Our gait laboratory needs a powered right leg for a wearer with no thigh stump: a hip-disarticulation prosthesis with driven hip and knee. It will be used for supervised walking trials between parallel rails.

1. Build two a year. Aim at €20,000 each for parts and shop work, with no money for tooling.
2. Fit a pelvis about 290 mm wide and 184 mm deep; we supply the body model. The hip axis is 840 mm above the floor and the knee axis 420 mm. The shoe is size 26.
3. Carry a 75 kg wearer, with 1,300 N at the peak of stance.
4. Give 74 N m peak and 275°/s at the hip, and 69 N m peak and 300°/s at the knee. Peak torque and top speed need not coincide. The hip must also hold the leg out level without a time limit.
5. Move the hip at least 15° back and 90° forward, and bend the knee at least 90°, so that the wearer can sit.
6. Time the swing from the motion of the opposite leg.
7. Run 1.5 hours on a charge at an average of 66 W. Our chargers suit 29.6 V lithium packs.
8. Weigh no more than 12 kg.
9. Reach no further than 140 mm outward of the ankle's centre, to pass the rails.
10. If the supply fails or is switched off, both joints must hold the wearer and a warning must sound. A helper must be able to free either joint by hand, without tools.
11. Hands and clothing come close. Nothing may draw in a finger.
12. Accept our stock alignment adapters (four M6 on a 36 mm square, 30 mm tube) and feet with an M10 bolt.
13. Work in a dry room at 10 to 30 °C. Staff must be able to service it with hand tools.

**Design reasoning**

## What the leg must survive

Three cases size the leg:

- **Stance:** 1,300 N up through the ankle.
- **Swing:** 74 N m at the hip and 69 N m at the knee.
- **A fall onto a folded knee:** at 105° the line from the hip to the sole of the foot inside its shoe passes 322 mm from the knee axis, so 1,300 N makes 419 N m. No drive of this size resists that, so a solid stop must.

## Where the drives and the weight go

The hip pivot has to stand beside the socket, 101 mm outward of the ankle's centre. That distance and the 140 mm width limit settle the layout.

| Choice | Taken | Alternative | Why it loses |
|---|---|---|---|
| Hip drive | Across the thigh, with a belt up to the hip | On the hip axis | The drive is 107 mm long. Outside the upright it would reach 52 + 107 = 159 mm |
| Weight path | Roller on a rail under the seat | Pivot alone | 1,300 N × 101 mm = 131 N m across the pivot's bearings |
| Knee in stance | Straight, against a stop | Held bent by its drive | At 30° the line from hip to sole passes 105 mm from the knee: 1,300 N × 105 mm = 137 N m, twice the peak asked for |
| Reduction | 100:1 strain wave | 50:1 | 0.053 N m/A × 19 A × 50 × 0.7 = 35 N m, half the need |

The roller runs 20 mm inside the load line and the arm 101 mm outside it. Taken as a simple beam, the roller therefore bears 1,300 × 101/121 = 1,085 N of the weight and the pivot only 215 N. The rail's arc has a 93 mm radius about the hip axis, so it bears from 20° back to 100° forward. A horn with a rubber bumper stops the roller at each end. An eccentric collar sets the roller against the rail.

## One drive, used twice

Each drive has a frameless motor, a size 17 reducer with its own output bearing, and a spring-applied brake on the rotor. The hip's fixed pulley has 28 teeth and the drive's has 26. The drive climbs round the fixed pulley and gains 28/26 in torque.

| | Hip | Knee |
|---|---|---|
| Peak needed | 74 N m | 69 N m |
| Motor at 19 A, 70% efficiency | 76 N m | 70.5 N m |
| Reducer's peak at the joint | 75 N m | 70 N m |
| Belt pull at peak | 2.08 kN | 2.08 kN |
| Belt | 15 wide, 2.5 kN | 20 wide, 3.3 kN |
| Joint torque at which the brake slips, with friction (estimate) | 75 N m, 2.1 kN on the belt | 70 N m, 2.1 kN on the belt |

At its full 0.7 N m a brake would slip only at 102 N m on the reducer and 3.1 kN on the belt. Both are therefore set to 0.48 N m, to slip at the reducers' peak: 102 × 0.48/0.7 = 70 N m. The knee's belt is the wider one, but with a brake left at its full setting it would have only 0.2 kN to spare for slack-side tension, and the hip's would be overloaded; neither brake may be left there. The belts' slack-side tension comes on top of these pulls, and the margin is about a fifth at the hip and over half at the knee, so it is to be tested that each brake slips before its belt is overloaded.

At 5,000 rpm the motor generates 0.053 × 524 = 27.8 V of the 29.6 V available. Full speed therefore comes only with light torque.

The hip belt runs 25 mm outside the outer plate's middle, so 2.08 kN would twist that plate with 52 N m. A gusset in the belt's plane ties it to the top plate. The belt also pulls the thigh up against roller and pivot: at the 2.1 kN where the brake slips, that adds about 500 N at the roller and 1,610 N at the pivot. Each drive's carrier slides 4 mm in slots, is pushed by a jack screw and locked by four screws.

The knee belt's guard fills the loop and closes round the belt, as filled nips alone would leave two runs of 104 mm open to a finger. Its gaps at flanges and plate are 3 to 4 mm wide, and the outer plate reaches 13 mm further back there to cover the belt's medial side. Two screws free the guard for tensioning.

## A knee that stands past straight

The knee stops 4° past straight, where the wearer's weight keeps it extended once it has left the heel. At the heel's end the line from the hip passes 14 mm behind the knee, so the drive must hold 1,300 N × 14 mm = 18 N m. In flexion the block's heel meets a cross bar 54.5 mm from the axis: 419 N m / 54.5 mm = 7.7 kN. The more heavily loaded end dowel, 6 mm thick, takes 4.1 kN, or 146 MPa in shear. The double-row medial bearing sees an estimated 5 kN at most, against 6 kN static.

## Socket and opposite leg

Two PETG half-shells are joined by a flexible back plate and a waist belt. A ribbed filler gives the round right shell a flat seat.

A potentiometer at the left hip follows the left thigh through a sliding rod, because its axis is never quite the wearer's. Switches under both heels and a load cell below the knee complete the timing.

## Materials and processes for two a year

No piece needs more tooling than a simple form or a drilling jig. This follows from the cost aim and shapes most of the leg.

| Pieces | Material | Process | What it asks of the shape |
|---|---|---|---|
| Socket shell, wing | PETG | Draped over the body model | Filler fitted to each shell |
| Filler, guards, battery cradle | PA12 | Nylon powder printing | Open cells, so powder gets out |
| Side plates, seat plate, upright, bars, carriers | 6061-T6 | Milled | Pocket corners with a cutter's radius |
| Hip bracket, arm, top plate, roller post, pulleys | 7075-T6 | Milled | Bracket's bearing seats bored in line |
| Stance rail | Wear steel, 450 HB | Milled from hard plate | No heat treatment to warp the arc |
| Hip and knee shafts | 42CrMo4 | Turned | Steps, so each bearing is pressed over its own seat only |
| Rotor shafts | Stainless 303 | Turned | Magnet sits directly in the end |
| Motor housings, caps | 6061-T6 | Turned | Stator and bearing seats in one chucking |
| Covers | ABS | Laser-cut, bent hot | Straight bends |
| Board tray, backing plate, shank guard | 5052-H32 | Laser-cut, bent where needed | Constant thickness |

Motors, reducers, brakes, belts, bearings, adapters, load cell, foot and shoe are bought.

## Power and leads across two joints

Eight cells give 29.6 V × 4 Ah = 118 Wh. The pack sits on the shank's outer side with a 40 A fuse, since both motors can peak at 38 A together. Its 4 mm² leads cross the knee in an 86 mm loop between two clips, in front of the shaft's spacer. Leads from the socket hang in a loop behind the thigh that pays out as the hip bends. A resistor under the top plate burns what the motors give back when the battery cannot take it.

## Building and servicing it

1. Build both drives and screw them to the outer plate.
2. Add knee shaft and block, bars, board tray, inner plate and top plate.
3. Build the hip aside, because its endless belt must go into the bracket with the pulley. Then screw its arm to the top plate.
4. Fit the pulleys and the knee belt, tension both belts, and screw the knee belt's guard over it.
5. Join the leg to the socket with four bracket screws, then add shank and foot.

The rear cover comes off for the boards. The pyramids are realigned by set screws.

## Check against the brief

The model that follows lacks what is still called for here: the knee's lock, the guards over hip belt, the rear of the roller track and heel, the seated wearer's cushion, and the hip encoder's plug and the sleeve for the hanging leads. All of them hold up its release.

| Need | Verdict |
|---|---|
| Fit and heights | Met for the axes, at 840 and 420 mm, and the size 26 shoe. The socket, formed on the supplied model, is 291 × 184 mm inside, but backing plate and side pad take 5.7 mm of that width: the form must be built up there, or the fit proved on the wearer |
| 1,300 N in stance | To be tested, on a straight knee. Bent past about 15°, the knee exceeds its drive, so each trial needs an overhead harness to catch the wearer, which the laboratory has yet to be asked for |
| Peak torques | To be tested: the margins are 1 to 3% and rest on 70% efficiency |
| Speeds | To be tested: about 2 V is left for current at 29.6 V, and less as the battery empties. Below 27.8 V full speed is missed: if the pack sags that far in a trial, the motors need a faster winding and more current |
| Holding the leg level | To be tested: about 32 N m estimated, 33 rated. The hip's brake can take over, with 0.48 × 100 × 28/26 = 52 N m before friction |
| Range | Met: hip 20° back and 100° forward, knee 105° |
| Swing timed from the other leg | Sensors provided; timing to be tested |
| 1.5 h at 66 W | Met with a fresh pack: 118/66 = 1.8 h in full, so 1.5 h takes 84% of the charge |
| 12 kg | To be weighed: the pieces as sized add up to about 10.95 kg, which leaves 1.05 kg for lock and guards |
| 140 mm outward | Met: about 125 mm, at the battery leads |
| Hold without power | Missed for a well-bent knee: at 1,300 N the brake yields beyond about 15°. A lock between knee block and thigh frame, spring-applied and released by power or by hand, must hold up to 419 N m; its size is to be worked out. The hip's 75 N m bears 1,300 N up to 58 mm from its axis; how far off the load can pass is to be worked out, and if that is further, the hip needs a lock too. A buzzer on the controller board sounds from a storage capacitor when the supply fails or is switched off, and is to be tested. A lever on each brake frees its joint, and the knee's must release the lock too |
| Nothing draws in a finger | Missed in part: the pulley nips are filled and the knee belt is closed in, but the hip belt's free runs, the rear of the roller track and the gap where the knee block's heel enters the rear cover are open. A cover over the hip belt that clears the bracket as the hip bends, shrouds round to the rear horn, screwed on after the leg and strong enough to sit on, and a shield on the heel, flexible so that it can bend down behind the front cover, must close them; their shapes are to be worked out and their clearance in motion checked |
| Stock adapters and feet | Met: four M6 on a 36 mm square, a 30 mm pylon and an M10 foot bolt |
| Dry room, hand tools | Met for boards, knee belt, belt tension and alignment, which are all screwed. A new hip belt means pulling the pressed hip shaft; that, pressed bearings and rivets need a workshop, which misses the need; whether the laboratory can send such work out is still to be asked. Motor heat at 30 °C is to be tested. A spare hip with its belt in is supplied with each leg, for staff to swap by its screws |
| €20,000 | Not costed, and the spare hip adds to it; parts and shop work must be priced before release. One drive design, no injection moulds and bought adapters serve it |

Three further weaknesses remain. The drives will not lift the wearer from a chair. A seated wearer rests on the rail, or on its shrouds once they reach round, so a foam cushion with a channel for them goes with each leg; how well it spreads the load is to be tested. The hanging leads can snag. Those of the left hip and left heel have plugs without a latch, as latched ones would pass a tug on to sensor and wearer; that they part whichever way they are pulled is to be tested. The hip encoder's lead still needs such a plug, and all three need an elastic sleeve whose own pull stays off the plugs; both are to be worked out. What the leg does when one parts in mid-stride is to be tested.

design.py (build123d, millimetres) builds the pieces and their assembly, and ends with product, the parts list, where each made piece names the folder of its shop programs. Its other words: bodies: what moves as one, the first standing still; joins: how the copies of a body hold; joints: a tree, each at 0 in the pose drawn; holds_by: the pair that keeps a setting, or hand, or load; stops: copies that meet at the end of a range; couples: gears, screws, belts and cables; cables: drawn only; order: each copy with the way it comes from, and how far; show: about six seconds of the product at work; stands: false if it is held, hung or bolted down; mounted: what a wall, door or bench holds; along: threaded on before the wire is fixed; in_place: wound, tied or threaded where it sits; yearly: how many are made in a year; spec: the ratings, loads, sizes and flows of such a product; drives: what moves each axis; tools: tool points with their payload; unit: two parts of one bought reducer or screw. Part 1 of 4:

FILE: design.py
"""Powered hip-disarticulation leg, right side. x is outward, y forward, z up."""
from functools import cache
from math import asin, copysign, cos, degrees, dist, hypot, pi, radians, sin, sqrt, tan

from build123d import *

# ---- Axes
KNEE_Z, THIGH = 420, 420
HIP_Z = KNEE_Z + THIGH
HIP_RANGE, KNEE_RANGE = [-20, 100], [-4, 105]  # the knee stops past centre, where the wearer's weight keeps it straight

# ---- Belts and pulleys: HTD 8M
PITCH, TEETH, PULLEY_D = 8, 26, 64.84
GROOVE_W, GROOVE_DEPTH, TOOTH_R = 5.2, 3.5, 0.8
FIXED_TEETH, FIXED_D = 28, 69.93  # the pulley in the hip bracket
HIP_BELT, KNEE_BELT, BELT_W, KNEE_BELT_W, BELT_BACK, BELT_FLOAT = 624, 416, 15, 20, 2.4, 0.5  # the knee's belt is a size wider than the hip's, to bear its brake even at the full 0.7 N m
PULLEY_W, KNEE_PULLEY_W = BELT_W + 2 * BELT_FLOAT, KNEE_BELT_W + 2 * BELT_FLOAT
HIP_SPAN, KNEE_SPAN = (HIP_BELT - (TEETH + FIXED_TEETH) / 2 * PITCH) / 2, (KNEE_BELT - TEETH * PITCH) / 2
FLANGE_D, FLANGE_T, HUB_CIRCLE, HUB_BORE, HUB_D, HUB_SPACER = 71, 1.52, 27, 10, 38, 3
HUB_PILOT, HUB_PRESS = 3, 0.03
PIN_HEAD, PIN_STUB = (15, 5), (9, 13)
NIP_GUARD, NIP_EDGE, NIP_GAP, NIP_SCREW, HIP_NIP_SCREW, NIP_FOOT = (52, 43, 40), 3.5, 3, 18, 12, 5  # its edge clears the carrier's screws
PULLEY_STACK, KNEE_STACK = PULLEY_W + 2 * FLANGE_T, KNEE_PULLEY_W + 2 * FLANGE_T
FIXED_CIRCLE, WEB_HOLE, WEB_CIRCLE = 42, 9, 44

# ---- Socket; heights from the hip axis
APEX_X, BACK_Y, DRAFT = -78, -108, 3
FRONT_Y = 82
SHELL_T, FORM_PLAY, CORNER_R, BOWL_R, SEAM = 3, 0.1, 62, 58, 8
WALL = SHELL_T + FORM_PLAY
SOCKET_TOP, SOCKET_FLOOR = 228, -37
SHELL_SIDE, SHELL_WAIST, SHELL_RISE = 43, 33.5, (120, 172)
WING_SIDE, WING_WAIST, WING_RISE = -254, -230, (72, 172)
BACK_PLATE_X, BACK_PLATE_FOOT, BACK_PLATE_T, BACK_PLATE_R, CREASE_R = (-111, -17), 66, 3, 7, 100
SHELL_RIVETS = [(-29, z) for z in (219, 162, 122, 77)]
WING_RIVETS = [(-98, z) for z in (219, 153, 81)]
RIVET_D, RIVET_HOLE = 5, 5.2
RIVET_SUNK = 9  # the flat head, flush with the socket's inside
WAIST_Z, WEB_W, WEB_T = 194, 38, 2
BUCKLE_GAP, BUCKLE_BAR, BELT_RIVET_X = 14, 6, (-44, -32)
BELT_TAIL, BELT_LAYERS = 17, 2 * WEB_T + 0.4
SLIDER_X, TAB_X, TAB_TURN, TAB_LEAN, TAB = -152, -127, 33, 22, (26, 54, 1.5)
FILLER_SKIN = 2.5
FILLER_ROWS = [(-40, 52, 26), (15, 51, 34), (70, 50, 46), (126, 47, 58)]  # height, side, corner radius
FILLER_EDGE = [(-72, 11), (-40, 17), (-10, 28), (10, 45), (22, 66), (29, 95), (30, 124)]
FILLER_CHAMFER, GLUE_LINE, FILLER_WALL = (50, 40), 0.08, 3
FILLER_CELLS = [(-66, -120, -78), (-66, -75, -45.5), (-16, -42.5, -8), (-16, -5, 30.5), (-66, 33.5, 120)]  # from x, between y and y
SEAT_TOP, SEAT_T, SEAT_RIM, SEAT_X, SEAT_Y = -40, 10, 24, -42, (-70, 45)
SEAT_SCREWS, SEAT_WINDOWS = [(-34, -34), (-34, 8)], [(-8, 40, -16, 10), (-8, 42, -60, -44)]
RIM_T, RIM_SCREW_Z = 3, -57
UPRIGHT_T, UPRIGHT_Y, UPRIGHT_TOP = 10, (-42, 30), 118
TOE_X, TOE_T, TOE_ROOT = 20, 10, 6  # the upright's foot
UPRIGHT_FEET, UPRIGHT_DOWELS = ([(x, y) for x in xs for y in (-28, 21)] for xs in ((26, 48), (37,)))
SHELL_SCREWS = [(y, z) for y in (-33, 7) for z in (42, 108)]
BACKING_Y, BACKING_Z, BACKING_T, PAD_T = (-41, 15), (34, 116), 2.66, 3
RAIL_X, RAIL_T = -19, 8
RAIL_SCREWS, RAIL_DOWEL, RAIL_WINDOWS, RAIL_FLANGE = (-48, -6, 38), 29, [(-42, -12), (0, 24)], 8
RAIL_NECK = [(48, -50), (82.5, -9)]  # its inner edge, where it rises in front of the socket
ROLLER_DROP, ROLLER_D, ROLLER_W, STUD_D, STUD_L = 104, 22, 12, 10, 23
COLLAR_D, COLLAR_L, ECCENTRIC = 13, 10, 0.5  # track roller KRE22
HORN_R, HORN_T, HORN_ROOT, HIP_BUMPER = 110, 8, 5, (11, 5)
SHROUD_R, SHROUD_T, SHROUD_PLAY, SHROUD_RAMP = (78, 90, 118), 2, 1.5, (36, 62)  # its ramp lies between two angles of the hip
SHROUD_SCREW_R, SHROUD_SCREW_AT, SHROUD_SEAT = 84, (46, 64), 2.5
# ---- Hip joint; heights from the hip axis
LUG_R, BRACKET_X = 29, SHELL_SIDE + UPRIGHT_T
INNER_LUG, MIDDLE_LUG, OUTER_LUG = (BRACKET_X, 64), (88, 95), (109, 117)
BRIDGE_Z, BRIDGE_FRONT, TONGUE_TOP, GUSSET = (43, 53), 8, 95, 7  # the bridge clears the belt at full flexion
BRACKET_SCREWS = [(y, z) for y in (-17, 17) for z in (65, 85)]
BRACKET_DOWELS = [(0, 65), (0, 85)]
ARM_X, ARM_R, ARM_DROP, ARM_FOOT_X, ARM_RAMP = (96, 108), 22, 120, 86, (10, 62)
ARM_SCREWS, ARM_DOWELS = [(x, y) for x in (91.5, 102.5) for y in (-15, 15)], [(100, -6), (100, 6)]
ARM_TOP, ARM_SLIT, ARM_CLAMP_Z, ARM_CLAMP_SEAT = 26, 2, 17.5, 10
B6800, B6902, B6903, B3003, B6004 = (10, 19, 5, 12.9), (15, 28, 7, 19.2), (17, 30, 7, 21.2), (17, 35, 14, 22.8), (20, 42, 12, 27)  # bore, outside, width, inner ring
RING_PRESS, END_PLAY = 0.02, 0.15  # outer rings in aluminium, N7
HIP_SEAT_X, HIP_SHAFT_D, HIP_SHAFT_BORE, SPIGOT_LEAD = (55.5, 109.5), 20, (10, 34), 0.3
CAP_D, CAP_T, CAP_CIRCLE = 46, 2.5, 38

# ---- Thigh; heights from the knee axis
TOP_T = 10
FRAME_TOP = THIGH - ARM_DROP - TOP_T
HIP_DRIVE_Z, KNEE_DRIVE_Z = THIGH - HIP_SPAN, KNEE_SPAN
PLATE_T, OUTER_X, INNER_X, LOBE_R = 7, 45, -46, 27  # the side plates' facing sides
FRAME_FRONT, INNER_REAR, BOSS_R, LIP = 48, -62, 25, 2
TOP_HALF, SHOULDER_Z = 22, 277
TOP_SCREWS, TOP_DOWEL, JACK_Y = (-11, 4, 17), -3.5, 10.5
POST_X, POST_HALF, POST_H, POST_SCREW = (-12, 0), 20, 28, 13
BAR, BAR_AT, BAR_SCREW, BAR_DOWEL = (26, 13), (0, 54.5), 8.5, 6  # above the knee
RIB_X, RIB_EAR, KNEE_JACK = 38, -39, (42.5, -33)  # the outer plate's rib, and the jack screw in its ear
HIP_GUSSET, GUSSET_WALL, GUSSET_FLANGES = (21, 26, 29), 3, (5, 7)  # half widths at top and foot, and depth
GUSSET_SIDE_SCREWS, GUSSET_TOP_SCREWS = [(y, 268) for y in (-13, 0, 13)], [(60.5, y) for y in (-11, 11)]
STOP_BAR, STOP_BAR_Y, STOP_BAR_SCREW = (13, 24), 35, 8  # in front of the knee
BAR_Z = (BAR_AT[1] - BAR[1] / 2, BAR_AT[1] + BAR[1] / 2)
BAR_SCREWS = [(BAR_AT[0] + side * BAR_SCREW, BAR_AT[1]) for side in (-1, 1)] + [(STOP_BAR_Y, side * STOP_BAR_SCREW) for side in (-1, 1)]
CARRIER, CARRIER_T, CARRIER_SCREWS, TENSION = (86, 80), 7, (75, 64), 4
CARRIER_SUNK = 2  # the hip drive lies this much nearer its belt, which eases its output bearing
DRIVE_X = OUTER_X - CARRIER_T
CABLE_WINDOWS, CABLE_WINDOW_Y, CABLE_WINDOW_W = [(100, 175), (200, 252)], -67, 12
CLIPS, CLIP_TAB = [(11, -54, 79), (2.5, -50, 262), (7, -62, (CABLE_WINDOWS[0][1] + CABLE_WINDOWS[1][0]) / 2)], 7  # bore, and the screw's y and z
RIB_CLIP, BLOCK_CLIP, HEEL_CLIP = (-20, 39), (2, -18), 6  # their screws
RIB_CLIP_TURN, KNEE_LOOP = 105, [(24, 7), (24, 28), (9, 37)]  # the leads' loop over the knee, 86 long from clip to clip
NIP_Z = KNEE_SPAN / 2
COVER_LINE = [(-23, 289.5), (-80, 270), (-80, 75), (-46, 41)]
COVER_X, COVER_T, COVER_R, COVER_NOTCH = 55, 2, 2, 8
COVER_SCREWS = [(0, 36), (1, 7), (1, 83), (1, 182), (2, 24)]  # face, distance down it
WALL_SCREWS, FRONT_SCREWS = [(-55, 155), (41, 216), (41, 56)], (264, 160, 30)
FRONT_LINE, VENTS = [(FRAME_FRONT, -5), (FRAME_FRONT, SHOULDER_Z), (TOP_HALF + 4, FRAME_TOP - 4 * (FRAME_TOP - SHOULDER_Z) / (FRAME_FRONT - TOP_HALF))], (70, 236)
LEAD_HOLE, LEAD_HOLE_AT = 8, (1, 141)
WINDOW, WINDOW_AT, BLISTER, BLISTER_H, BLISTER_T, BLISTER_RIM = (48, 76), (1, 201), (54, 94), 9, 0.8, 6
DISPLAY, DISPLAY_AT, SWITCH_AT, SWITCH_HOLE = (42, 12), (19, 38), (-41, 40), 20.2
TRAY_Y, TRAY_Z, TRAY_T, TRAY_FLANGE, TRAY_SCREWS = -44, (59, 251), 1.52, 16, [(-53, 90), (-53, 220)]
FRAME_MID = (OUTER_X + INNER_X) / 2
BOARD_T, BOARD_EDGE, STANDOFF, CONTROLLER, DRIVER = 1.6, 4.5, 6, (80, 70), (80, 56)
BOARDS = [(214, CONTROLLER), (148, DRIVER), (89, DRIVER)]
CONTROLLER_PLUGS = {"hip motor": (-22, 30), "hip joint": (-8, 30), "display": (4, 30), "left hip": (14, 30), "left heel": (23, 30), "load cell": (35, 19), "right heel": (35, 9), "data": (35, 0), "switch": (35.5, -9),
                    "knee motor": (-35, 18), "knee joint": (-35, 5), "hip signals": (-35, -10.5), "knee signals": (-22.5, -31), "hip brake": (-35, -22.5), "knee brake": (-26, -22.5), "resistor": (-3.5, -28.5),
                    "battery": (21, -30), "hip power": (30, -19.5), "knee power": (0, -19.5)}
PIGTAIL_PITCH, PIGTAIL_HOLES, PIN_HOLE = {"battery": 12, "hip power": 7.8, "knee power": -7.8}, (3.75, 2.5, 2.5), 1.9  # pitch from the plus lead to the minus lead
DRIVER_PLUGS = {"power": (32, -9), "phases": (-30.5, -12), "signals": (0, -24)}
POWER_PLUG, MOTOR_PLUG, PLUG_LONG, PLUG_HIGH = (-2.5, 2.5), (-3.5, 0, 3.5), 24, 5.2  # pins of the side-entry XT30 and MR30, and their size when mated
RESISTOR_X, RESISTOR, RESISTOR_FEET = -28, (14, 28), [(-9.9, -9.15), (9.9, 9.15)]  # 25 W, aluminium-housed
CUT_OUT = (8, 20, 4)
BUZZER, BUZZER_AT = (14, 7.5), (0, 6)  # across and high; on the controller
ENCODER_SOCKET = (6, -4.5)
GUARD_LEAD_WAY = [(3, 0), (8, 0), (8, 7.5), (4.5, 7.5), (4.5, 5.5), (3, 4)]  # section of the lead's way out of the encoder guard; it keeps a wall of 1.5 to the counterbore
ENCODER, ENCODER_HOLES, MAGNET, MAGNET_CUP = (50, 20), 42, (6, 2.5), (12, 5.5)

# ---- Drive; z along its axis, from the carrier's inner face
REDUCER_D, REDUCER_T, REDUCER_CIRCLE, NOSE_D, OUTPUT_Z, PILOT_D, WAVE_BORE = 79, 8, 71, 63, 21, 48, 8  # size 17 strain-wave unit
HOUSING_D, HOUSING_FLANGE, HOUSING_END, BULKHEAD = 60, 5.5, -63, (-26, -37)
NECK_D, NECK_Z = 54, (-54, -16)
WAVE_Z, WAVE_DRAW, WAVE_WASHER, KEY, KEY_SUNK = (-24, -8), 0.2, (3.2, 12, 1), (2, 12), 1.2  # parallel key DIN 6885
PHASE_R, PHASE_BEND, PHASE_LEADS, PHASE_NOTCH = 19, 7.5, (-3, 0, 3), 11
STATOR_D, STATOR_Z, WINDING, ROTOR_D, ROTOR_BORE = 50, (-42, -56), 4.4, 29, 20
MOTOR_CAP_T, MOTOR_CAP_CIRCLE, SEAL, SEAL_LAND = 8, 55, (16, 4), 9.94
O_RING, O_RING_SEAT, PRELOAD_GAP = (48, 1.5), (52, 1.15), 0.8
BRAKE_D, BRAKE_T, BRAKE_CIRCLE, BRAKE_PILOT, BRAKE_SHAFT, BRAKE_FLAT = 50, 15, 41, 15, 9, 4
BRAKE_SUNK, LEVER, LEVER_PIVOT, LEVER_SWING = 4, (60, 8, 4), 6, 6  # the hand release: reach, width and thickness
RATIO, RATINGS = 100, {"hip": (33, 74, 275), "knee": (30, 69, 300)}  # at the joint, after the belt: N m rated, N m peak, degrees a second
OUTPUT_X = DRIVE_X + OUTPUT_Z
HIP_HUB_X = OUTPUT_X + CARRIER_SUNK + HUB_SPACER

# ---- Shank; heights from the knee axis
KNEE_X, SHANK_X = -10, 1
BLOCK_X, BLOCK_R, BLOCK_FOOT, EAR, SLOT_FLOOR, KNEE_PIN = (-36, 22), 25, -42, 14, -26, (6, 40)
NOSE_Y, NOSE_FOOT, HEEL_TIP, SLOT_END, BLOCK_HOLE, BUMPER = 40.5, -30, 4, 28, 26, (58, 11, 3)
KNEE_CAP_R, KNEE_CAP_X, KNEE_CAP_FOOT, KNEE_CAP_SCREW_Z = (44.5, 46.5), (-44, RIB_X - 1), 3, -24
SQUARE, BASE, BASE_T, RING_D = 36, 52, 7, 37  # four-hole prosthetic adapter: M6 on a square of 36
DOME_R, PYRAMID_H, PYRAMID_END, PYRAMID_TILT, GRUB_H = 25, 19, 16.6, 15, 14  # standard prosthetic pyramid
RECEIVER_FOOT, OFFSET_PLATE, OFFSET_T, CELL_D, CELL_T = -94, (68, 60), 12, 64, 24
CELL_FOOT = RECEIVER_FOOT - OFFSET_T - CELL_T
PYLON_D, PYLON_WALL, PYLON_Z, TUBE_GRIP = 30, 2, (CELL_FOOT - BASE_T, -300), 25  # standard 30 pylon
CLAMP_X, CLAMP_HALF, CLAMP_T, CLAMP_Z, CLAMP_SCREW_X, CLAMP_SIDE_Y = (-24, 28), 21, 14, (-170, -261), 21.5, 15
CLAMP_SLIT, GUARD_T = (-6, -4), 1.52
ANKLE_Z, ANKLE_BASE = 94, 6  # from the floor
BATTERY, BATTERY_FOOT, STRAP_Z, STRAP_W, STRAP_T = (38, 76, 132), -250, -169, 38, 1.5
CRADLE_X, CRADLE_WALL, CRADLE_FOOT, CUP_TOP, CRADLE_TOP = SHANK_X + CLAMP_X[1] + GUARD_T, 4, -274, -222, -138
BATTERY_X = CRADLE_X + CRADLE_WALL + STRAP_T
PANEL_X = BATTERY_X + BATTERY[0] + 3
FUSE_D, FUSE_Z, PROTECTOR, PROTECTOR_Z = 19, (-184, -120), (46, 62), -226

# ---- Foot and shoe: height above the floor, heel, toe, half widths at heel and ball, fullness
TOE_OUT, SHOE_X, SOLE_T, BOLT_SEAT = 2, 7, 26, 58
FOOT_ROWS = [(26, -55, 190, 29, 42, 2.8), (38, -58, 192, 31, 44, 2.8), (50, -57, 160, 31, 42, 2.7), (62, -53, 102, 30, 36, 2.5), (75, -48, 66, 30, 32, 2.3), (88, -42, 50, 29, 30, 2.2)]
LINING_ROWS = [(25, -56, 192, 30, 43, 2.8), (38, -59, 195, 32, 45, 2.8), (50, -58, 165, 33, 44, 2.7), (62, -56, 108, 33, 39, 2.5), (75, -53, 74, 34, 36, 2.4), (90, -52, 58, 34, 33, 2.3), (106, -52, 50, 33, 31, 2.3)]
SHOE_ROWS = [(24, -69, 207, 44, 51, 2.9), (39, -69, 206, 44, 51, 2.9), (54, -67, 182, 43, 50, 2.8), (68, -64, 126, 42, 47, 2.6), (82, -61, 90, 42, 43, 2.5), (94, -60, 72, 41, 40, 2.4), (104, -60, 63, 40, 37, 2.4)]
SOLE_BANDS = [(0, 9, 3), (9, 11, 1.5), (11, 19, 3), (19, 21, 1.5), (21, SOLE_T, 2.5)]  # from, to, beyond the upper
COLLAR = [(-70, 92), (-46, 90), (-20, 78), (10, 78), (36, 92), (52, 106)]
HEEL_SWITCH, HEEL_SWITCH_Y, LEFT_HEEL = (30, 0.6), -32, (-184, -30)

# ---- Sensor on the opposite hip; heights from the hip axis
SENSOR_T, SENSOR_W, SENSOR_TILT, SENSOR_KINK, SENSOR_TAB, SENSOR_DOWN = 1.21, 24, 4, (-291, 36), 46, 28
SENSOR_RIVETS = (WAIST_Z - 8, WAIST_Z + 10)
HUB_BLOCK, HUB_AT, ROD_D, ROD_OFF, ROD = (30, 14, 12), 7, 6, 10, (42, -302)
BUSH_D, ROD_SLIDE, PUSH_ON = 8, [-32, 8], (11.5, 1.3)
LINK_DROP, LINK_IN, EYE_T, EYE_PLAY = 48, 8, 10, 0.3

THREAD_PITCH = {2.5: 0.45, 3: 0.5, 4: 0.7, 5: 0.8, 6: 1, 8: 1.25, 10: 1.5}
CLEAR = {2.5: 2.9, 3: 3.4, 4: 4.5, 5: 5.5, 6: 6.6, 10: 11}
CAP_HEAD = {2.5: (4.5, 2), 3: (5.5, 2.5), 4: (7, 3), 5: (8.5, 4), 6: (10, 5), 10: (16, 8)}  # across, key
LEAD_IN = 0.4
X, Y, Z = Vector(1, 0, 0), Vector(0, 1, 0), Vector(0, 0, 1)
UP, DOWN = (Align.CENTER, Align.CENTER, Align.MIN), (Align.CENTER, Align.CENTER, Align.MAX)


# ---- Sketch and hole helpers
def outline(corners):
    """A face through corners (u, v) or (u, v, radius)."""
    spots, edges, ends = [Vector(*c[:2]) for c in corners], [], []
    for k, (p, c) in enumerate(zip(spots, corners)):
        a, b, r = (spots[k - 1] - p).normalized(), (spots[(k + 1) % len(spots)] - p).normalized(), sum(c[2:])
        half = radians(a.get_angle(b)) / 2
        ends.append((p + a * (r / tan(half)), p + b * (r / tan(half))))
        if r:
            edges.append(Edge.make_three_point_arc(ends[k][0], p + (a + b).normalized() * (r / sin(half) - r), ends[k][1]))
    edges += [Edge.make_line(p[1], q[0]) for p, q in zip(ends, ends[1:] + ends[:1]) if (p[1] - q[0]).length > 1e-6]
    face = Face(Wire(edges))
    return face if face.normal_at().Z > 0 else -face


def beside(line, gap):
    """The polyline that runs gap to the left of line."""
    ways = [(Vector(*b) - Vector(*a)).normalized() for a, b in zip(line, line[1:])]
    lefts = [Z.cross(w) for w in (ways[0], *ways, ways[-1])]
    return [tuple(Vector(*p) + (a + b) * (gap / (1 + a.dot(b))))[:2] for p, a, b in zip(line, lefts, lefts[1:])]


def bent(line, thick, radii):
    """Section of a bent sheet that lies to the left of line; radii are inside the bends."""
    turns = [(Vector(*b) - Vector(*a)).cross(Vector(*c) - Vector(*b)).Z > 0 for a, b, c in zip(line, line[1:], line[2:])]
    near = [0, *(r + thick * left for r, left in zip(radii, turns)), 0]
    far = [0, *(r + thick * (not left) for r, left in zip(radii, turns)), 0]
    return outline([(*p, r) for p, r in zip(line, near)] + [(*p, r) for p, r in zip(beside(line, thick), far)][::-1])


def panel(u0, u1, v0, v1, r=0):
    return outline([(u0, v0, r), (u1, v0, r), (u1, v1, r), (u0, v1, r)])


def ring_of(circle, count, start=0):
    return [(circle / 2 * cos(radians(start + 360 * k / count)), circle / 2 * sin(radians(start + 360 * k / count))) for k in range(count)]


def grid(u, v):
    return [(i * u / 2, j * v / 2) for i in (-1, 1) for j in (-1, 1)]


def facing(point, way):
    """The place whose z points along way."""
    return Location(Plane(point, z_dir=way))


def swung(angle, u, v, *radius):
    """A corner, turned about the origin."""
    return (*tuple(Vector(u, v).rotate(Axis.Z, angle))[:2], *radius)


def spun(profile):
    """A solid of revolution about z from (radius, z) points."""
    return Solid.revolve(Plane.XZ * outline(profile), 360, Axis.Z)


def stepped(*steps, lead=LEAD_IN):
    """Half section of a shaft from (diameter, from, to) in rising z, with a lead-in on each step."""
    profile = [(0, steps[0][1])]
    for k, (d, a, b) in enumerate(steps):
        profile += [(d / 2 - lead, a), (d / 2, a + lead)] if k == 0 or steps[k - 1][0] < d - 2 * lead else [(d / 2, a)]
        profile += [(d / 2, b - lead), (d / 2 - lead, b)] if k == len(steps) - 1 or steps[k + 1][0] < d - 2 * lead else [(d / 2, b)]
    return profile + [(0, steps[-1][2])]


def plain(d, depth, point=False):
    """Holes are (radius, depth) from the mouth down."""
    return [(d / 2, 0), (d / 2, depth), (0, depth + 0.3 * d * point)]


def seat(d, depth, lead=LEAD_IN):
    return [(d / 2 + lead, 0), (d / 2, lead), (d / 2, depth), (0, depth)]


def dowelled(d, depth):
    return [*seat(d, depth)[:-1], (d / 2 - 0.1, depth), (d / 2 - 0.1, depth + 0.5), (0, depth + 0.5 + 0.3 * (d - 0.2))]


def tapped(m, depth):
    core, end = m - THREAD_PITCH[m], depth + 2 * THREAD_PITCH[m]
    return [(m / 2, 0), (m / 2, depth), (core / 2, depth), (core / 2, end), (0, end + 0.3 * core)]


def counterbored(m, depth, sunk):
    r = CAP_HEAD[m][0] / 2 + 0.5
    return [(r, 0), (r, sunk), (CLEAR[m] / 2, sunk), (CLEAR[m] / 2, depth), (0, depth)]


def countersunk(m, depth):
    r = round(2.24 * m, 1) / 2
    return [(r, 0), (CLEAR[m] / 2, r - CLEAR[m] / 2), (CLEAR[m] / 2, depth), (0, depth)]


def drill(hole, way, points):
    """Cuts the hole into the part being built, at each point, along way."""
    with Locations(*(facing(p, way) for p in points)):
        add(spun([(0, hole[0][1]), *hole]), mode=Mode.SUBTRACT)


def slab(face, plane, a, b, mode=Mode.ADD):
    """Extrudes the face on plane from a to b in the part being built."""
    extrude(plane.offset(a) * face, amount=b - a, dir=plane.z_dir, mode=mode)


def disc(d, u=0, v=0):
    return Face(Wire.make_circle(d / 2, Plane((u, v, 0))))


def female(m, point, way, depth, pitch=None):
    return {"male": False, "d": m, "pitch": pitch or THREAD_PITCH[m], "from": list(point), "to": list(Vector(point) + way * depth)}


# ---- Socket
FLOOR = Plane((APEX_X + SEAM, 0, SOCKET_FLOOR)).rotated((0, -DRAFT, 0))
SEAT_HEADS = [(x, y, SOCKET_FLOOR + (x - APEX_X - SEAM) * tan(radians(DRAFT)) + WALL - 0.3) for x, y in SEAT_SCREWS]


def back_y(x):
    return BACK_Y + abs(x - APEX_X) * tan(radians(DRAFT))


def front_y(x):
    return FRONT_Y - abs(x - APEX_X) * tan(radians(DRAFT))


def on_back(x, z, proud=0):
    """A plane on the socket's back that faces out."""
    out = Vector(copysign(sin(radians(DRAFT)), x - APEX_X), -cos(radians(DRAFT)), 0)
    return Plane(Vector(x, back_y(x), z) + out * proud, x_dir=Z.cross(out), z_dir=out)


def on_front(x, z, proud=0):
    out = Vector(copysign(sin(radians(DRAFT)), x - APEX_X), cos(radians(DRAFT)), 0)
    return Plane(Vector(x, front_y(x), z) + out * proud, x_dir=Z.cross(out), z_dir=out)


def girth(side, inset, z, radius=None):
    """Plan of one half of the pelvis, inset from the socket's outside."""
    way, r = copysign(1, side - APEX_X), radius or CORNER_R - inset
    wall, x = inset / cos(radians(DRAFT)), side - way * inset
    return Pos(0, 0, z) * outline([(APEX_X, BACK_Y + wall), (x, back_y(x) + wall, r), (x, front_y(x) - wall, r), (APEX_X, FRONT_Y - wall)])


def pelvis(side, waist, rise, inset, floor, top, bowl=0):
    """One half of the body model: upright at the hip, drawn in to the waist, and round below."""
    with BuildPart() as body:
        extrude(girth(side, inset, floor), amount=rise[0] - floor, dir=Z)
        if bowl:
            split(bisect_by=FLOOR.offset(inset), keep=Keep.TOP)
            fillet(body.faces().sort_by(Axis.Z)[0].edges().filter_by(lambda e: e.center().X > APEX_X + 1), bowl - inset)
        loft([girth(side + (waist - side) * (1 - cos(pi * k / 6)) / 2, inset, rise[0] + (rise[1] - rise[0]) * k / 6) for k in range(7)])
        extrude(girth(waist, inset, rise[1]), amount=top - rise[1], dir=Z)
    return body.part


def right_half(inset, top=SOCKET_TOP):
    return pelvis(SHELL_SIDE, SHELL_WAIST, SHELL_RISE, inset, SEAT_TOP, top, BOWL_R)


def left_half(inset, floor=WING_RISE[0] - 1, top=SOCKET_TOP):
    return pelvis(WING_SIDE, WING_WAIST, WING_RISE, inset, floor, top)


def rivet_holes(planes, depth):
    for p in planes:
        drill(plain(RIVET_HOLE, depth + 2), -p.z_dir, [p.origin + p.z_dir])


FLUSH_HOLE = [(RIVET_SUNK / 2, 0), (RIVET_HOLE / 2, (RIVET_SUNK - RIVET_HOLE) / 2), *plain(RIVET_HOLE, WALL + 1)[1:]]
SHELL_RIVET_HEADS = [*(on_back(*p, -WALL) for p in SHELL_RIVETS), *(on_front(x, WAIST_Z, -WALL) for x in BELT_RIVET_X)]
WING_RIVET_HEADS = [*(on_back(*p, -WALL) for p in WING_RIVETS), *(Plane((WING_WAIST + WALL, 0, z), z_dir=-X) for z in SENSOR_RIVETS)]


def flush_holes(planes):
    """Countersunk from inside, so that nothing stands against the skin."""
    for p in planes:
        drill([(RIVET_SUNK / 2 + 0.3, -0.3), *FLUSH_HOLE[1:]], p.z_dir, [p.origin])


def make_socket_shell():
    with BuildPart() as shell:
        add(right_half(FORM_PLAY))
        add(right_half(WALL, SOCKET_TOP + 1), mode=Mode.SUBTRACT)
        split(bisect_by=Plane.YZ.offset(APEX_X + SEAM), keep=Keep.TOP)
        flush_holes(SHELL_RIVET_HEADS)
        drill(plain(CLEAR[5], WALL), X, [(SHELL_SIDE - WALL, y, z) for y, z in SHELL_SCREWS])
        drill([(5.1, -0.6), *countersunk(4, WALL + 1)[1:]], -Z, SEAT_HEADS)
    return shell.part


def make_socket_wing():
    with BuildPart() as wing:
        add(left_half(FORM_PLAY))
        add(left_half(WALL, WING_RISE[0] - 2, SOCKET_TOP + 1), mode=Mode.SUBTRACT)
        split(bisect_by=Plane.YZ.offset(APEX_X - SEAM), keep=Keep.BOTTOM)
        flush_holes(WING_RIVET_HEADS)
    return wing.part


def make_backing_plate():
    """Clamps the shell's side to the upright from inside, so that no screw head bears on the plastic"""
    (y0, y1), (z0, z1), face = BACKING_Y, BACKING_Z, SHELL_SIDE - WALL - BACKING_T
    with BuildPart() as plate:
        slab(panel(y0, y1, z0, z1, 8) - panel(y0 + 14, y1 - 14, z0 + 14, z1 - 14, 8), Plane.YZ, face, face + BACKING_T)
        drill(countersunk(4, BACKING_T), X, [(face, y, z) for y, z in SHELL_SCREWS])
    return plate.part


def make_side_pad():
    with BuildPart() as pad:
        slab(panel(BACKING_Y[0] - 2, BACKING_Y[1] + 2, BACKING_Z[0] - 2, BACKING_Z[1] + 2, 10), Plane.XY, 0, PAD_T)
    return pad.part


def filler_form(inset):
    """The filler's outside, or with inset the room inside its skin."""
    nose, rise = FILLER_CHAMFER
    with BuildPart() as form:
        loft([girth(side - FILLER_SKIN, inset - FILLER_SKIN, z, r - inset) for z, side, r in FILLER_ROWS])
        with BuildSketch(Plane.XZ.shift_origin((2 * inset, 0, -2 * inset))):
            with BuildLine():
                Spline(*FILLER_EDGE)
                Polyline(FILLER_EDGE[-1], (60, FILLER_EDGE[-1][1]), (60, 150), (FILLER_EDGE[0][0], 150), FILLER_EDGE[0])
            make_face()
        extrude(amount=130, both=True, mode=Mode.SUBTRACT)
        front = nose - inset * sqrt(2)
        slab(outline([(front, SEAT_TOP), (front + rise, SEAT_TOP + rise), (front + rise, 140), (100, 140), (100, SEAT_TOP)]), Plane.YZ, -80, 60, Mode.SUBTRACT)
    return form.part


def make_socket_filler():
    """The ribbed build-up that gives the round socket a flat seat and side. A draped wall varies, so the inside is printed to a scan of its shell and bedded in gap-filling epoxy."""
    with BuildPart() as cells:
        for x, y0, y1 in FILLER_CELLS:
            slab(outline([(x, SEAT_TOP + FILLER_WALL), (BRACKET_X, SEAT_TOP + FILLER_WALL), (BRACKET_X, 50), (x, 50 + 2 * (BRACKET_X - x))]), Plane.XZ, -y1, -y0)
        add(filler_form(FILLER_WALL), mode=Mode.INTERSECT)
    with BuildPart() as filler:
        add(filler_form(0))
        split(bisect_by=Plane.YZ.offset(APEX_X + SEAM), keep=Keep.TOP)
        add(pelvis(SHELL_SIDE, SHELL_WAIST, (130, 140), -GLUE_LINE, SEAT_TOP, 150, BOWL_R), mode=Mode.SUBTRACT)
        add(cells.part, mode=Mode.SUBTRACT)
        slab(panel(UPRIGHT_Y[0] - 0.5, UPRIGHT_Y[1] + 0.5, SEAT_TOP, 140), Plane.YZ, TOE_X - 0.5, 60, Mode.SUBTRACT)
        drill(plain(5, 8), Z, [(x, y, SEAT_TOP) for x, y in SEAT_SCREWS])
    return filler.part


BACK_LINE = [(x, back_y(x)) for x in (BACK_PLATE_X[1], APEX_X, BACK_PLATE_X[0])]


def make_back_plate():
    """The flexible hinge between the socket's halves."""
    with BuildPart() as plate:
        slab(bent(BACK_LINE, BACK_PLATE_T, [CREASE_R]), Plane.XY, BACK_PLATE_FOOT, SOCKET_TOP)
        ends = plate.edges().filter_by(lambda e: abs(e.length - BACK_PLATE_T) < 0.01 and abs(e.center().X - APEX_X) > 20)
        fillet(ends, BACK_PLATE_R)
        rivet_holes([on_back(*p, BACK_PLATE_T) for p in SHELL_RIVETS + WING_RIVETS], BACK_PLATE_T)
    return plate.part


def waist_line():
    """The belt runs from the buckle round both halves and over the back plate, loops round the buckle's other bar, and comes back outside the sensor bracket to the slider, which sets its length."""
    back = lambda x, proud=0: (x, back_y(x) - (BACK_PLATE_T + proud) / cos(radians(DRAFT)))
    front = lambda x, proud=0: (x, front_y(x) + proud / cos(radians(DRAFT)))
    loop, side = 2 * WEB_T + BUCKLE_BAR, WING_WAIST - BELT_LAYERS - SENSOR_T - 0.6 * RIVET_D
    bar = [tuple(on_front(APEX_X - BUCKLE_GAP, 0, proud).origin)[:2] for proud in (0, loop)]
    line = [front(APEX_X + BUCKLE_GAP), front(SHELL_WAIST), back(SHELL_WAIST), back(APEX_X), back(WING_WAIST), front(WING_WAIST), *bar, front(side, loop), back(side, BELT_LAYERS), back(SLIDER_X + BELT_TAIL, BELT_LAYERS)]
    return line, [CORNER_R, CORNER_R, CREASE_R + BACK_PLATE_T, CORNER_R, CORNER_R, WEB_T, WEB_T, CORNER_R + WEB_T, CORNER_R + WEB_T]


def make_waist_belt():
    line, radii = waist_line()
    with BuildPart() as belt:
        slab(bent(line, WEB_T, radii), Plane.XY, WAIST_Z - WEB_W / 2, WAIST_Z + WEB_W / 2)
        rivet_holes([*(on_front(x, WAIST_Z, WEB_T) for x in BELT_RIVET_X), *(Plane((WING_WAIST - WEB_T, 0, z), z_dir=-X) for z in SENSOR_RIVETS)], WEB_T)
    return belt.part


def make_strap_tab():
    """Takes the hook of a shoulder strap."""
    with BuildPart() as tab:
        with BuildSketch():
            RectangleRounded(*TAB[:2], 3)
            with Locations((0, TAB[1] / 2 - 9)):
                SlotOverall(TAB[0] - 10, 4, mode=Mode.SUBTRACT)
        extrude(amount=TAB[2])
    return tab.part


def make_belt_slider():
    """Cranked slide for 38 webbing: it pinches both layers of the belt between its base and its two end bars."""
    with BuildPart() as slider:
        slab(panel(-10, 10, -WEB_W / 2 - 3.5, WEB_W / 2 + 3.5, 3), Plane.XY, -2.4, BELT_LAYERS + 2.5)
        slab(panel(-11, 11, -WEB_W / 2, WEB_W / 2), Plane.XY, 0.2, BELT_LAYERS - 0.2, Mode.SUBTRACT)
        slab(panel(-7.5, 7.5, -WEB_W / 2, WEB_W / 2), Plane.XY, BELT_LAYERS - 0.2, 9, Mode.SUBTRACT)
    return slider.part


def make_belt_buckle():
    with BuildPart() as buckle:
        slab(panel(-26, 26, -WEB_W / 2 - 4, WEB_W / 2 + 4, 5), Plane.XY, 0, BUCKLE_BAR - 1)
        slab(panel(-11, 11, -WEB_W / 2 - 2, WEB_W / 2 + 2, 3), Plane.XY, BUCKLE_BAR - 1, 9)
        for side in (-1, 1):
            slab(panel(side * (BUCKLE_GAP - 1), side * (BUCKLE_GAP + 5), -WEB_W / 2 - 0.5, WEB_W / 2 + 0.5), Plane.XY, 0, BUCKLE_BAR, Mode.SUBTRACT)
    return buckle.part


def make_seat_pad():
    with BuildPart() as pad:
        slab(panel(-26, 26, -30, 30, 10), Plane.XY, 0, 5)
    return pad.part


HIP_LEAD_Y = ENCODER_SOCKET[1]
SEAT_CLIP = (HIP_LEAD_Y + CLIPS[1][0] / 2 + CLIP_TAB, SEAT_TOP - SEAT_T / 2)


def make_seat_plate():
    y0, y1 = SEAT_Y
    under, rim = SEAT_TOP - SEAT_T, SEAT_TOP - SEAT_RIM
    with BuildPart() as plate:
        slab(outline([(SEAT_X, y0, 3), (BRACKET_X, y0, 3), (BRACKET_X, UPRIGHT_Y[1], 3), (TOE_X, UPRIGHT_Y[1], 10), (RAIL_X + RAIL_T, y1, 3), (SEAT_X, y1, 3)]), Plane.XY, rim, SEAT_TOP)
        slab(panel(SEAT_X - 10, BRACKET_X - RIM_T, y0 + RIM_T, y1 + 10, 7), Plane.XY, rim, under, Mode.SUBTRACT)
        slab(panel(BRACKET_X - 11, BRACKET_X + 10, -50, y1 + 10, 0), Plane.XY, rim, under, Mode.SUBTRACT)
        for window in SEAT_WINDOWS:
            slab(panel(*window, 7), Plane.XY, under, SEAT_TOP, Mode.SUBTRACT)
        drill(plain(4, SEAT_T), -Z, [(x, y, SEAT_TOP) for x, y in SEAT_SCREWS])
        drill(counterbored(4, SEAT_T, 4.5), -Z, [(RAIL_X, y, SEAT_TOP) for y in RAIL_SCREWS])
        drill(seat(4, SEAT_T), -Z, [(RAIL_X, RAIL_DOWEL, SEAT_TOP)])
        drill(plain(CLEAR[4], RIM_T), Y, [(RAIL_X, y0, RIM_SCREW_Z)])
        drill(plain(CLEAR[5], SEAT_T), -Z, [(x, y, SEAT_TOP) for x, y in UPRIGHT_FEET])
        drill(seat(4.03, SEAT_T), -Z, [(x, y, SEAT_TOP) for x, y in UPRIGHT_DOWELS])
        drill(tapped(3, 7), -X, [(BRACKET_X, *SEAT_CLIP)])
    return plate.part


BUMPER_FACES = [ECCENTRIC + way * ROLLER_D / 2 for way in (-1, 1)]  # ahead of the thigh's axis, at each end of the hip's range
SHROUD_SCREWS = [swung(angle, 0, -SHROUD_SCREW_R) for angle in SHROUD_SCREW_AT]


def horn(end):
    """The corners of the rail's rear (0) or front (1) horn, from the end of the arc round to its back."""
    way, r = (-1, 1)[end], ROLLER_DROP - ROLLER_D / 2
    face = BUMPER_FACES[end] + way * HIP_BUMPER[1]
    return [swung(HIP_RANGE[end], *corner) for corner in ((0, -r), (face, -r, HORN_ROOT), (face, -HORN_R, 0.5), (face + way * HORN_T, -HORN_R, 3))]


def make_stance_rail():
    """Its arc is struck about the hip axis and bears the wearer over the hip's whole range; a horn at each end carries the bumper that stops the roller."""
    top, rear, r = SEAT_TOP - SEAT_T, SEAT_Y[0] + RIM_T, ROLLER_DROP - ROLLER_D / 2
    back, ahead = horn(0), horn(1)
    root, (inner, rise) = RAIL_NECK
    with BuildPart() as rail:
        with BuildSketch(Plane.YZ.offset(RAIL_X - RAIL_T / 2)):
            Circle(r)
            add(outline([(rear, -r), (r, -r), (r, ahead[0][1]), (inner, ahead[0][1]), (inner, rise, 10), (*root, 6), (rear, top)]), mode=Mode.INTERSECT)
            add(outline([(rear, SEAT_TOP - SEAT_RIM), (rear, top), (back[0][0], top), *back]))
            add(outline([(inner, ahead[0][1]), *ahead, (inner, ahead[-1][1], 5)]))
            for a, b in RAIL_WINDOWS:
                window = (panel(a, b, -r, top - 5) & disc(2 * (r - RAIL_FLANGE))).face()
                add(window.fillet_2d(6, window.vertices()), mode=Mode.SUBTRACT)
        extrude(amount=RAIL_T)
        drill(tapped(4, 9), -Z, [(RAIL_X, y, top) for y in RAIL_SCREWS])
        drill(dowelled(4.03, 7), -Z, [(RAIL_X, RAIL_DOWEL, top)])
        drill(tapped(4, 8), Y, [(RAIL_X, rear, RIM_SCREW_Z)])
        drill(plain(3, RAIL_T), X, [(RAIL_X - RAIL_T / 2, y, z) for y, z in SHROUD_SCREWS])
    return rail.part


def make_hip_bumper():
    """Hard rubber, 90 Shore A; it gives about a degree under the drive's peak torque"""
    long, thick = HIP_BUMPER
    with BuildPart() as bumper:
        with BuildSketch():
            RectangleRounded(RAIL_T, long, 1)
        extrude(amount=thick)
    return bumper.part


SHROUD_TOP = horn(1)[-1][1] + 0.5 + SHROUD_T


def shroud_cheek():
    """Lies beside the roller's last 50 degrees. Its ramp lifts a finger or a fold of cloth off the track before the roller comes."""
    (low, foot, rim), (start, end), inner = SHROUD_R, SHROUD_RAMP, RAIL_NECK[1][0]
    toe, crest = (Vector(*swung(angle, 0, -r)) for angle, r in ((start, foot), (end, rim)))
    beyond = tuple(toe + (crest - toe) * 1.5)[:2]
    return (outline([swung(start, 0, -low, 3), (toe.X, toe.Y, 3), beyond, (beyond[0], SHROUD_TOP), (inner, SHROUD_TOP), (inner, -15, 10), swung(end + 4, 0, -low, 10)]) & disc(2 * rim)).face()


def make_medial_shroud():
    """Closes the front stop from the medial side, from the front and from above"""
    cheek, (_, foot, rim), rail = shroud_cheek(), SHROUD_R, RAIL_X - RAIL_T / 2
    side = POST_X[0] - ROLLER_W - 2 - SHROUD_PLAY - SHROUD_T
    with BuildPart() as shroud:
        slab(cheek, Plane.YZ, side, side + SHROUD_T)
        slab(cheek & disc(2 * foot) & panel(0, rim, -rim, 0), Plane.YZ, side, rail)
        slab(cheek - disc(2 * (rim - SHROUD_T)), Plane.YZ, side, POST_X[0] - SHROUD_PLAY)
        slab(cheek & panel(0, rim, SHROUD_TOP - SHROUD_T, rim), Plane.YZ, side, rail + RAIL_T)
        drill(counterbored(3, rail - side, rail - side - SHROUD_SEAT), X, [(side, y, z) for y, z in SHROUD_SCREWS])
    return shroud.part


def make_lateral_shroud():
    """Reaches round the roller's post and nut. The post's lane is open at its end, so that nothing is trapped there"""
    cheek, (_, foot, rim), rail = shroud_cheek(), SHROUD_R, RAIL_X + RAIL_T / 2
    side = POST_X[0] + STUD_L + SHROUD_PLAY + SHROUD_T
    with BuildPart() as shroud:
        slab(cheek, Plane.YZ, side - SHROUD_T, side)
        slab(cheek & (disc(2 * foot) - disc(2 * (foot - SHROUD_T))) & panel(0, rim, -rim, 25), Plane.YZ, rail, side)
        slab(cheek - disc(2 * (rim - SHROUD_T)), Plane.YZ, POST_X[1] + SHROUD_PLAY, side)
        for y, z in SHROUD_SCREWS:
            slab(disc(10, y, z), Plane.YZ, rail, side)
        drill(counterbored(3, side - rail, side - rail - SHROUD_SEAT), -X, [(side, y, z) for y, z in SHROUD_SCREWS])
    return shroud.part


def make_upright():
    y0, y1 = UPRIGHT_Y
    toe = SEAT_TOP + TOE_T
    with BuildPart() as upright:
        slab(outline([(y0, SEAT_TOP), (y1, SEAT_TOP), (y1, UPRIGHT_TOP, 8), (y0, UPRIGHT_TOP, 8)]), Plane.YZ, SHELL_SIDE, BRACKET_X)
        slab(outline([(TOE_X, SEAT_TOP), (SHELL_SIDE, SEAT_TOP), (SHELL_SIDE, toe + TOE_ROOT), (SHELL_SIDE - TOE_ROOT, toe), (TOE_X, toe)]), Plane.XZ, -y1, -y0)
        slab(panel(-13, 13, -36, 28, 5), Plane.YZ, SHELL_SIDE, BRACKET_X, Mode.SUBTRACT)  # room for the hip encoder and its lead
        slab(panel(-36, -24, 52, 98, 6), Plane.YZ, SHELL_SIDE, BRACKET_X, Mode.SUBTRACT)
        drill(plain(6, UPRIGHT_T), -X, [(BRACKET_X, y, z) for y, z in BRACKET_SCREWS])
        drill(plain(4, UPRIGHT_T), -X, [(BRACKET_X, y, z) for y, z in SHELL_SCREWS])
        drill(seat(5, UPRIGHT_T), -X, [(BRACKET_X, y, z) for y, z in BRACKET_DOWELS])
        drill(tapped(5, 12), Z, [(x, y, SEAT_TOP) for x, y in UPRIGHT_FEET])
        drill(dowelled(4, 6), Z, [(x, y, SEAT_TOP) for x, y in UPRIGHT_DOWELS])
    return upright.part


# ---- Sensor on the opposite hip
SENSOR_WAY = Vector(-sin(radians(SENSOR_TILT)), 0, -cos(radians(SENSOR_TILT)))
SENSOR_TIP = Vector(SENSOR_KINK[0], 0, SENSOR_KINK[1]) + SENSOR_WAY * SENSOR_TAB
SENSOR_LINE = [(SENSOR_TIP.X, SENSOR_TIP.Z), SENSOR_KINK, (WING_WAIST - WEB_T, WAIST_Z - WEB_W / 2 - 2), (WING_WAIST - WEB_T, WAIST_Z + WEB_W / 2 + 2)]
SENSOR = Plane(SENSOR_TIP - SENSOR_WAY * (SENSOR_TAB - SENSOR_DOWN), x_dir=Y, z_dir=SENSOR_WAY.cross(Y))


def make_sensor_bracket():
    """A leaf that gives when the left thigh moves sideways, and so spares the potentiometer's shaft."""
    with BuildPart() as bracket:
        slab(bent(SENSOR_LINE, SENSOR_T, [5] * 2), Plane.XZ, -SENSOR_W / 2, SENSOR_W / 2)
        fillet(bracket.edges().filter_by(lambda e: abs(e.length - SENSOR_T) < 0.01 and not SENSOR_KINK[1] - 9 < e.center().Z < WAIST_Z), 4)
        rivet_holes([Plane((WING_WAIST - WEB_T - SENSOR_T, 0, z), z_dir=-X) for z in SENSOR_RIVETS], SENSOR_T)
        drill(plain(10.3, SENSOR_T), -SENSOR.z_dir, [SENSOR.origin])
    return bracket.part


def make_potentiometer():
    with BuildPart() as pot:
        add(spun([(0, -15), (10, -15), (11, -14), (11, -SENSOR_T), (5, -SENSOR_T), (5, 6), (3.03, 6), (3.03, -8), (0, -8)]))
        with Locations(*((u, 6, -15) for u in (-4, 0, 4))):
            Box(2, 0.6, 4, align=DOWN)
    return pot.part


def make_potentiometer_shaft():
    with BuildPart() as shaft:
        add(spun(stepped((6, -8, HUB_AT + HUB_BLOCK[2]))))
        slab(panel(2.5, 4, -4, 4), Plane.XY, HUB_AT, 30, Mode.SUBTRACT)
    return shaft.part


def make_sensor_hub():
    long, wide, thick = HUB_BLOCK
    with BuildPart() as hub:
        slab(panel(-long / 2 - ROD_OFF / 2, long / 2 - ROD_OFF / 2, -wide / 2, wide / 2, 3), Plane.XY, 0, thick)
        drill(seat(6.03, thick), -Z, [(0, 0, thick)])
        drill(seat(BUSH_D, wide), -Y, [(-ROD_OFF, wide / 2, thick / 2)])
        drill(plain(3, (long - ROD_OFF) / 2), -X, [((long - ROD_OFF) / 2, 0, thick / 2)])
    return hub.part


def make_sensor_rod():
    """Slides and turns in the hub's bush, as the potentiometer's axis is not the wearer's."""
    with BuildPart() as rod:
        Cylinder(ROD_D / 2, ROD[0] - ROD[1], align=UP)
    return rod.part


def make_sensor_link():
    with BuildPart() as link:
        Sphere(9)
        with Locations(facing((0, 0, 0), (0, -LINK_DROP, LINK_IN))):
            Cylinder(4, hypot(LINK_DROP, LINK_IN) - 4, align=UP)
        slab(disc(16, 0, -LINK_DROP), Plane.XY, LINK_IN - EYE_T / 2, LINK_IN + EYE_T / 2)
        drill(plain(ROD_D + 0.3, 10), -Y, [(0, 10, 0)])
        drill(plain(ROD_D + EYE_PLAY, EYE_T), Z, [(0, -LINK_DROP, LINK_IN - EYE_T / 2)])
    return link.part


def make_knee_clip():
    """Its disc is taped to the outside of the wearer's left knee; its stem swivels in the link's eye."""
    with BuildPart() as clip:
        add(spun(stepped((ROD_D, -EYE_T - 3, 0), (18, 0, 9), (26, 9, 11))))
    return clip.part


# ---- Hip joint
def encoder_holes(x, way):
    drill(tapped(2.5, 5.5), way, [(x, 0, side * ENCODER_HOLES / 2) for side in (-1, 1)])

def make_hip_bracket():
    low, high = BRIDGE_Z
    with BuildPart() as bracket:
        slab(outline([(-LUG_R, -LUG_R, LUG_R), (LUG_R, -LUG_R, LUG_R), (LUG_R, 12, 20), (BRIDGE_FRONT, low, 10), (BRIDGE_FRONT, high), (-LUG_R, high)]), Plane.YZ, BRACKET_X, OUTER_LUG[1])
        slab(outline([(-LUG_R, 0), (LUG_R, 0), (LUG_R, TONGUE_TOP, 8), (-LUG_R, TONGUE_TOP, 8)]), Plane.YZ, *INNER_LUG)
        slab(outline([(BRACKET_X, high - 1), (MIDDLE_LUG[0], high - 1), (MIDDLE_LUG[0], high), (INNER_LUG[1], high, GUSSET), (INNER_LUG[1], high + 2 * GUSSET), (BRACKET_X, high + 2 * GUSSET)]), Plane.XZ, -BRIDGE_FRONT, LUG_R)
        fillet(bracket.edges().filter_by(Axis.Y).group_by(Axis.X)[-1].sort_by(Axis.Z)[-1], 7)
        for a, b in ((INNER_LUG, MIDDLE_LUG), (MIDDLE_LUG, OUTER_LUG)):
            slab(panel(a[1], b[0], -2 * LUG_R, low, 5), Plane.XZ, -LUG_R - 1, LUG_R + 1, Mode.SUBTRACT)  # round corners
        drill(seat(B6903[1] - RING_PRESS, OUTER_LUG[1] - MIDDLE_LUG[0]), -X, [(OUTER_LUG[1], 0, 0)])
        drill(seat(B6902[1] - RING_PRESS, INNER_LUG[1] - HIP_SEAT_X[0], SPIGOT_LEAD), -X, [(INNER_LUG[1], 0, 0)])
        drill(plain(24, 4), X, [(BRACKET_X, 0, 0)])
        drill(counterbored(5, INNER_LUG[1] - BRACKET_X, 5.5), X, [(BRACKET_X, y, z) for y, z in ring_of(FIXED_CIRCLE, 6)])
        encoder_holes(BRACKET_X, X)
        drill(plain(CLEAR[6], INNER_LUG[1] - BRACKET_X), X, [(BRACKET_X, y, z) for y, z in BRACKET_SCREWS])
        drill(seat(5.03, INNER_LUG[1] - BRACKET_X), X, [(BRACKET_X, y, z) for y, z in BRACKET_DOWELS])
        drill(plain(3, OUTER_LUG[1] - OUTER_LUG[0]), -X, [(OUTER_LUG[1], y, z) for y, z in ring_of(CAP_CIRCLE, 3, 90)])
    return bracket.part


def make_hip_shaft():
    a, b = HIP_SEAT_X
    with BuildPart() as shaft:
        add(spun(stepped((B6902[0], a - 0.5, a + B6902[2]), (19, a + B6902[2], ARM_X[0] - 1), (HIP_SHAFT_D, ARM_X[0] - 1, b), (B6903[0], b, b + B6903[2]))))
        drill(plain(MAGNET_CUP[0] + 0.1, MAGNET_CUP[1]), Z, [(0, 0, a - 0.5)])
        drill(plain(*HIP_SHAFT_BORE, point=True), Z, [(0, 0, a - 0.5)])
        drill(tapped(6, 7), -Z, [(0, 0, b + B6903[2])])  # for a puller
        drill(plain(5, 30), X, [(-15, 0, sum(ARM_X) / 2)])
    return shaft.part


def make_magnet_cup():
    """Keeps the encoder's magnet 3 away from the steel shaft, which would short its field"""
    with BuildPart() as cup:
        add(spun(stepped((MAGNET_CUP[0], 0, MAGNET_CUP[1]))))
        drill(plain(MAGNET[0] + 0.1, MAGNET[1]), Z, [(0, 0, 0)])
    return cup.part


def make_hip_cap():
    reach = OUTER_LUG[1] - HIP_SEAT_X[1] - B6903[2] - END_PLAY
    with BuildPart() as cap:
        add(spun([(0, CAP_T), (CAP_D / 2 - 1, CAP_T), (CAP_D / 2, CAP_T - 1), (CAP_D / 2, 0), (14.95, 0), (14.95, -reach), (12.5, -reach), (12.5, 0.5), (0, 0.5)]))
        drill(plain(CLEAR[3], CAP_T), Z, [(u, v, 0) for u, v in ring_of(CAP_CIRCLE, 3, 90)])
    return cap.part


def make_hip_arm():
    """Its slit eye is clamped on the shaft, so that it cannot rock."""
    foot = -ARM_DROP
    with BuildPart() as arm:
        slab(outline([(-ARM_R, foot), (ARM_R, foot), (ARM_R, ARM_TOP, 10), (-ARM_R, ARM_TOP, 10)]), Plane.YZ, *ARM_X)
        slab(outline([(ARM_X[0], foot), (ARM_FOOT_X, foot), (ARM_FOOT_X, foot + ARM_RAMP[0]), (ARM_X[0], foot + ARM_RAMP[1])]), Plane.XZ, -ARM_R, ARM_R)
        drill(seat(HIP_SHAFT_D + 0.03, ARM_X[1] - ARM_X[0]), -X, [(ARM_X[1], 0, 0)])
        slab(panel(-ARM_SLIT / 2, ARM_SLIT / 2, 0, ARM_TOP), Plane.YZ, *ARM_X, Mode.SUBTRACT)
        drill(counterbored(5, ARM_R, ARM_CLAMP_SEAT), Y, [(sum(ARM_X) / 2, -ARM_R, ARM_CLAMP_Z)])
        drill(plain(5, ARM_R), Y, [(sum(ARM_X) / 2, 0, ARM_CLAMP_Z)])
        drill(seat(5, 2 * ARM_R), Y, [(sum(ARM_X) / 2, -ARM_R, 0)])
        drill(tapped(5, 11), Z, [(x, y, foot) for x, y in ARM_SCREWS])
        drill(dowelled(4, 7), Z, [(x, y, foot) for x, y in ARM_DOWELS])
    return arm.part


# ---- Pulleys and belts
@cache
def toothed(teeth, d):
    half, step = GROOVE_W / 2, 2 * pi / teeth
    root, tip = d / 2 - GROOVE_DEPTH, (d / 2 - half * sin(step / 2)) / cos(step / 2)
    groove = [(tip, -half, TOOTH_R), (root, -half, half), (root, half, half), (tip, half, TOOTH_R)]
    return outline([(u * cos(k * step) - v * sin(k * step), u * sin(k * step) + v * cos(k * step), r) for k in range(teeth) for u, v, r in groove])


def make_belt_pulley(wide=PULLEY_W):
    with BuildPart() as pulley:
        slab(toothed(TEETH, PULLEY_D), Plane.XY, 0, wide)
        drill(seat(HUB_BORE, wide), -Z, [(0, 0, wide)])
        drill(plain(CLEAR[5], wide), Z, [(u, v, 0) for u, v in ring_of(HUB_CIRCLE, 6)])
        drill(plain(WEB_HOLE, wide), Z, [(u, v, 0) for u, v in ring_of(WEB_CIRCLE, 12, 15)])
    return pulley.part


def make_knee_pulley():
    with BuildPart() as pulley:
        add(make_belt_pulley(KNEE_PULLEY_W))
    return pulley.part


def make_hip_pulley():
    """Fixed in the bracket; its spigot centres it and holds the medial bearing. It goes in from below with the endless belt already on it."""
    start = HIP_HUB_X + FLANGE_T - INNER_LUG[1]
    spigot = INNER_LUG[1] - HIP_SEAT_X[0] - B6902[2] - END_PLAY
    with BuildPart() as pulley:
        slab(toothed(FIXED_TEETH, FIXED_D), Plane.XY, start, start + PULLEY_W)
        slab(disc(52), Plane.XY, 0, start)
        slab(disc(B6902[1] - 0.05), Plane.XY, -spigot, 0)
        chamfer(pulley.faces().sort_by(Axis.Z)[0].edges(), SPIGOT_LEAD)
        drill(plain(24, 30), Z, [(0, 0, -spigot)])
        drill(tapped(5, 13), Z, [(u, v, 0) for u, v in ring_of(FIXED_CIRCLE, 6)])
        drill(plain(WEB_HOLE, start + PULLEY_W), Z, [(u, v, 0) for u, v in ring_of(FIXED_CIRCLE, 6, 30)])
    return pulley.part


def make_pulley_flange():
    with BuildPart() as flange:
        with BuildSketch():
            Circle(FLANGE_D / 2)
            Circle(HUB_BORE / 2 + 0.15, mode=Mode.SUBTRACT)
            with Locations(*ring_of(HUB_CIRCLE, 6)):
                Circle(CLEAR[5] / 2, mode=Mode.SUBTRACT)
        extrude(amount=FLANGE_T)
    return flange.part


def pulley_pin(pilot, stack, *more):
    """Pressed into the pulley up to its head; its tip centres the pulley on the flange that carries it."""
    return spun(stepped((HUB_BORE - 0.03, -pilot, FLANGE_T), (HUB_BORE + HUB_PRESS, FLANGE_T, stack), (PIN_HEAD[0], stack, stack + PIN_HEAD[1]), *more))


def make_pulley_pin():
    with BuildPart() as pin:
        add(pulley_pin(HUB_PILOT, KNEE_STACK))
    return pin.part


def make_long_pulley_pin():
    head = PULLEY_STACK + PIN_HEAD[1]
    with BuildPart() as pin:
        add(pulley_pin(HUB_PILOT + HUB_SPACER, PULLEY_STACK, (PIN_STUB[0], head, head + PIN_STUB[1])))
    return pin.part


def make_pulley_spacer():
    with BuildPart() as spacer:
        add(spun(stepped((HUB_D, 0, HUB_SPACER))))
        drill(seat(HUB_BORE + 0.1, HUB_SPACER), -Z, [(0, 0, HUB_SPACER)])
        drill(plain(CLEAR[5], HUB_SPACER), Z, [(u, v, 0) for u, v in ring_of(HUB_CIRCLE, 6)])
    return spacer.part
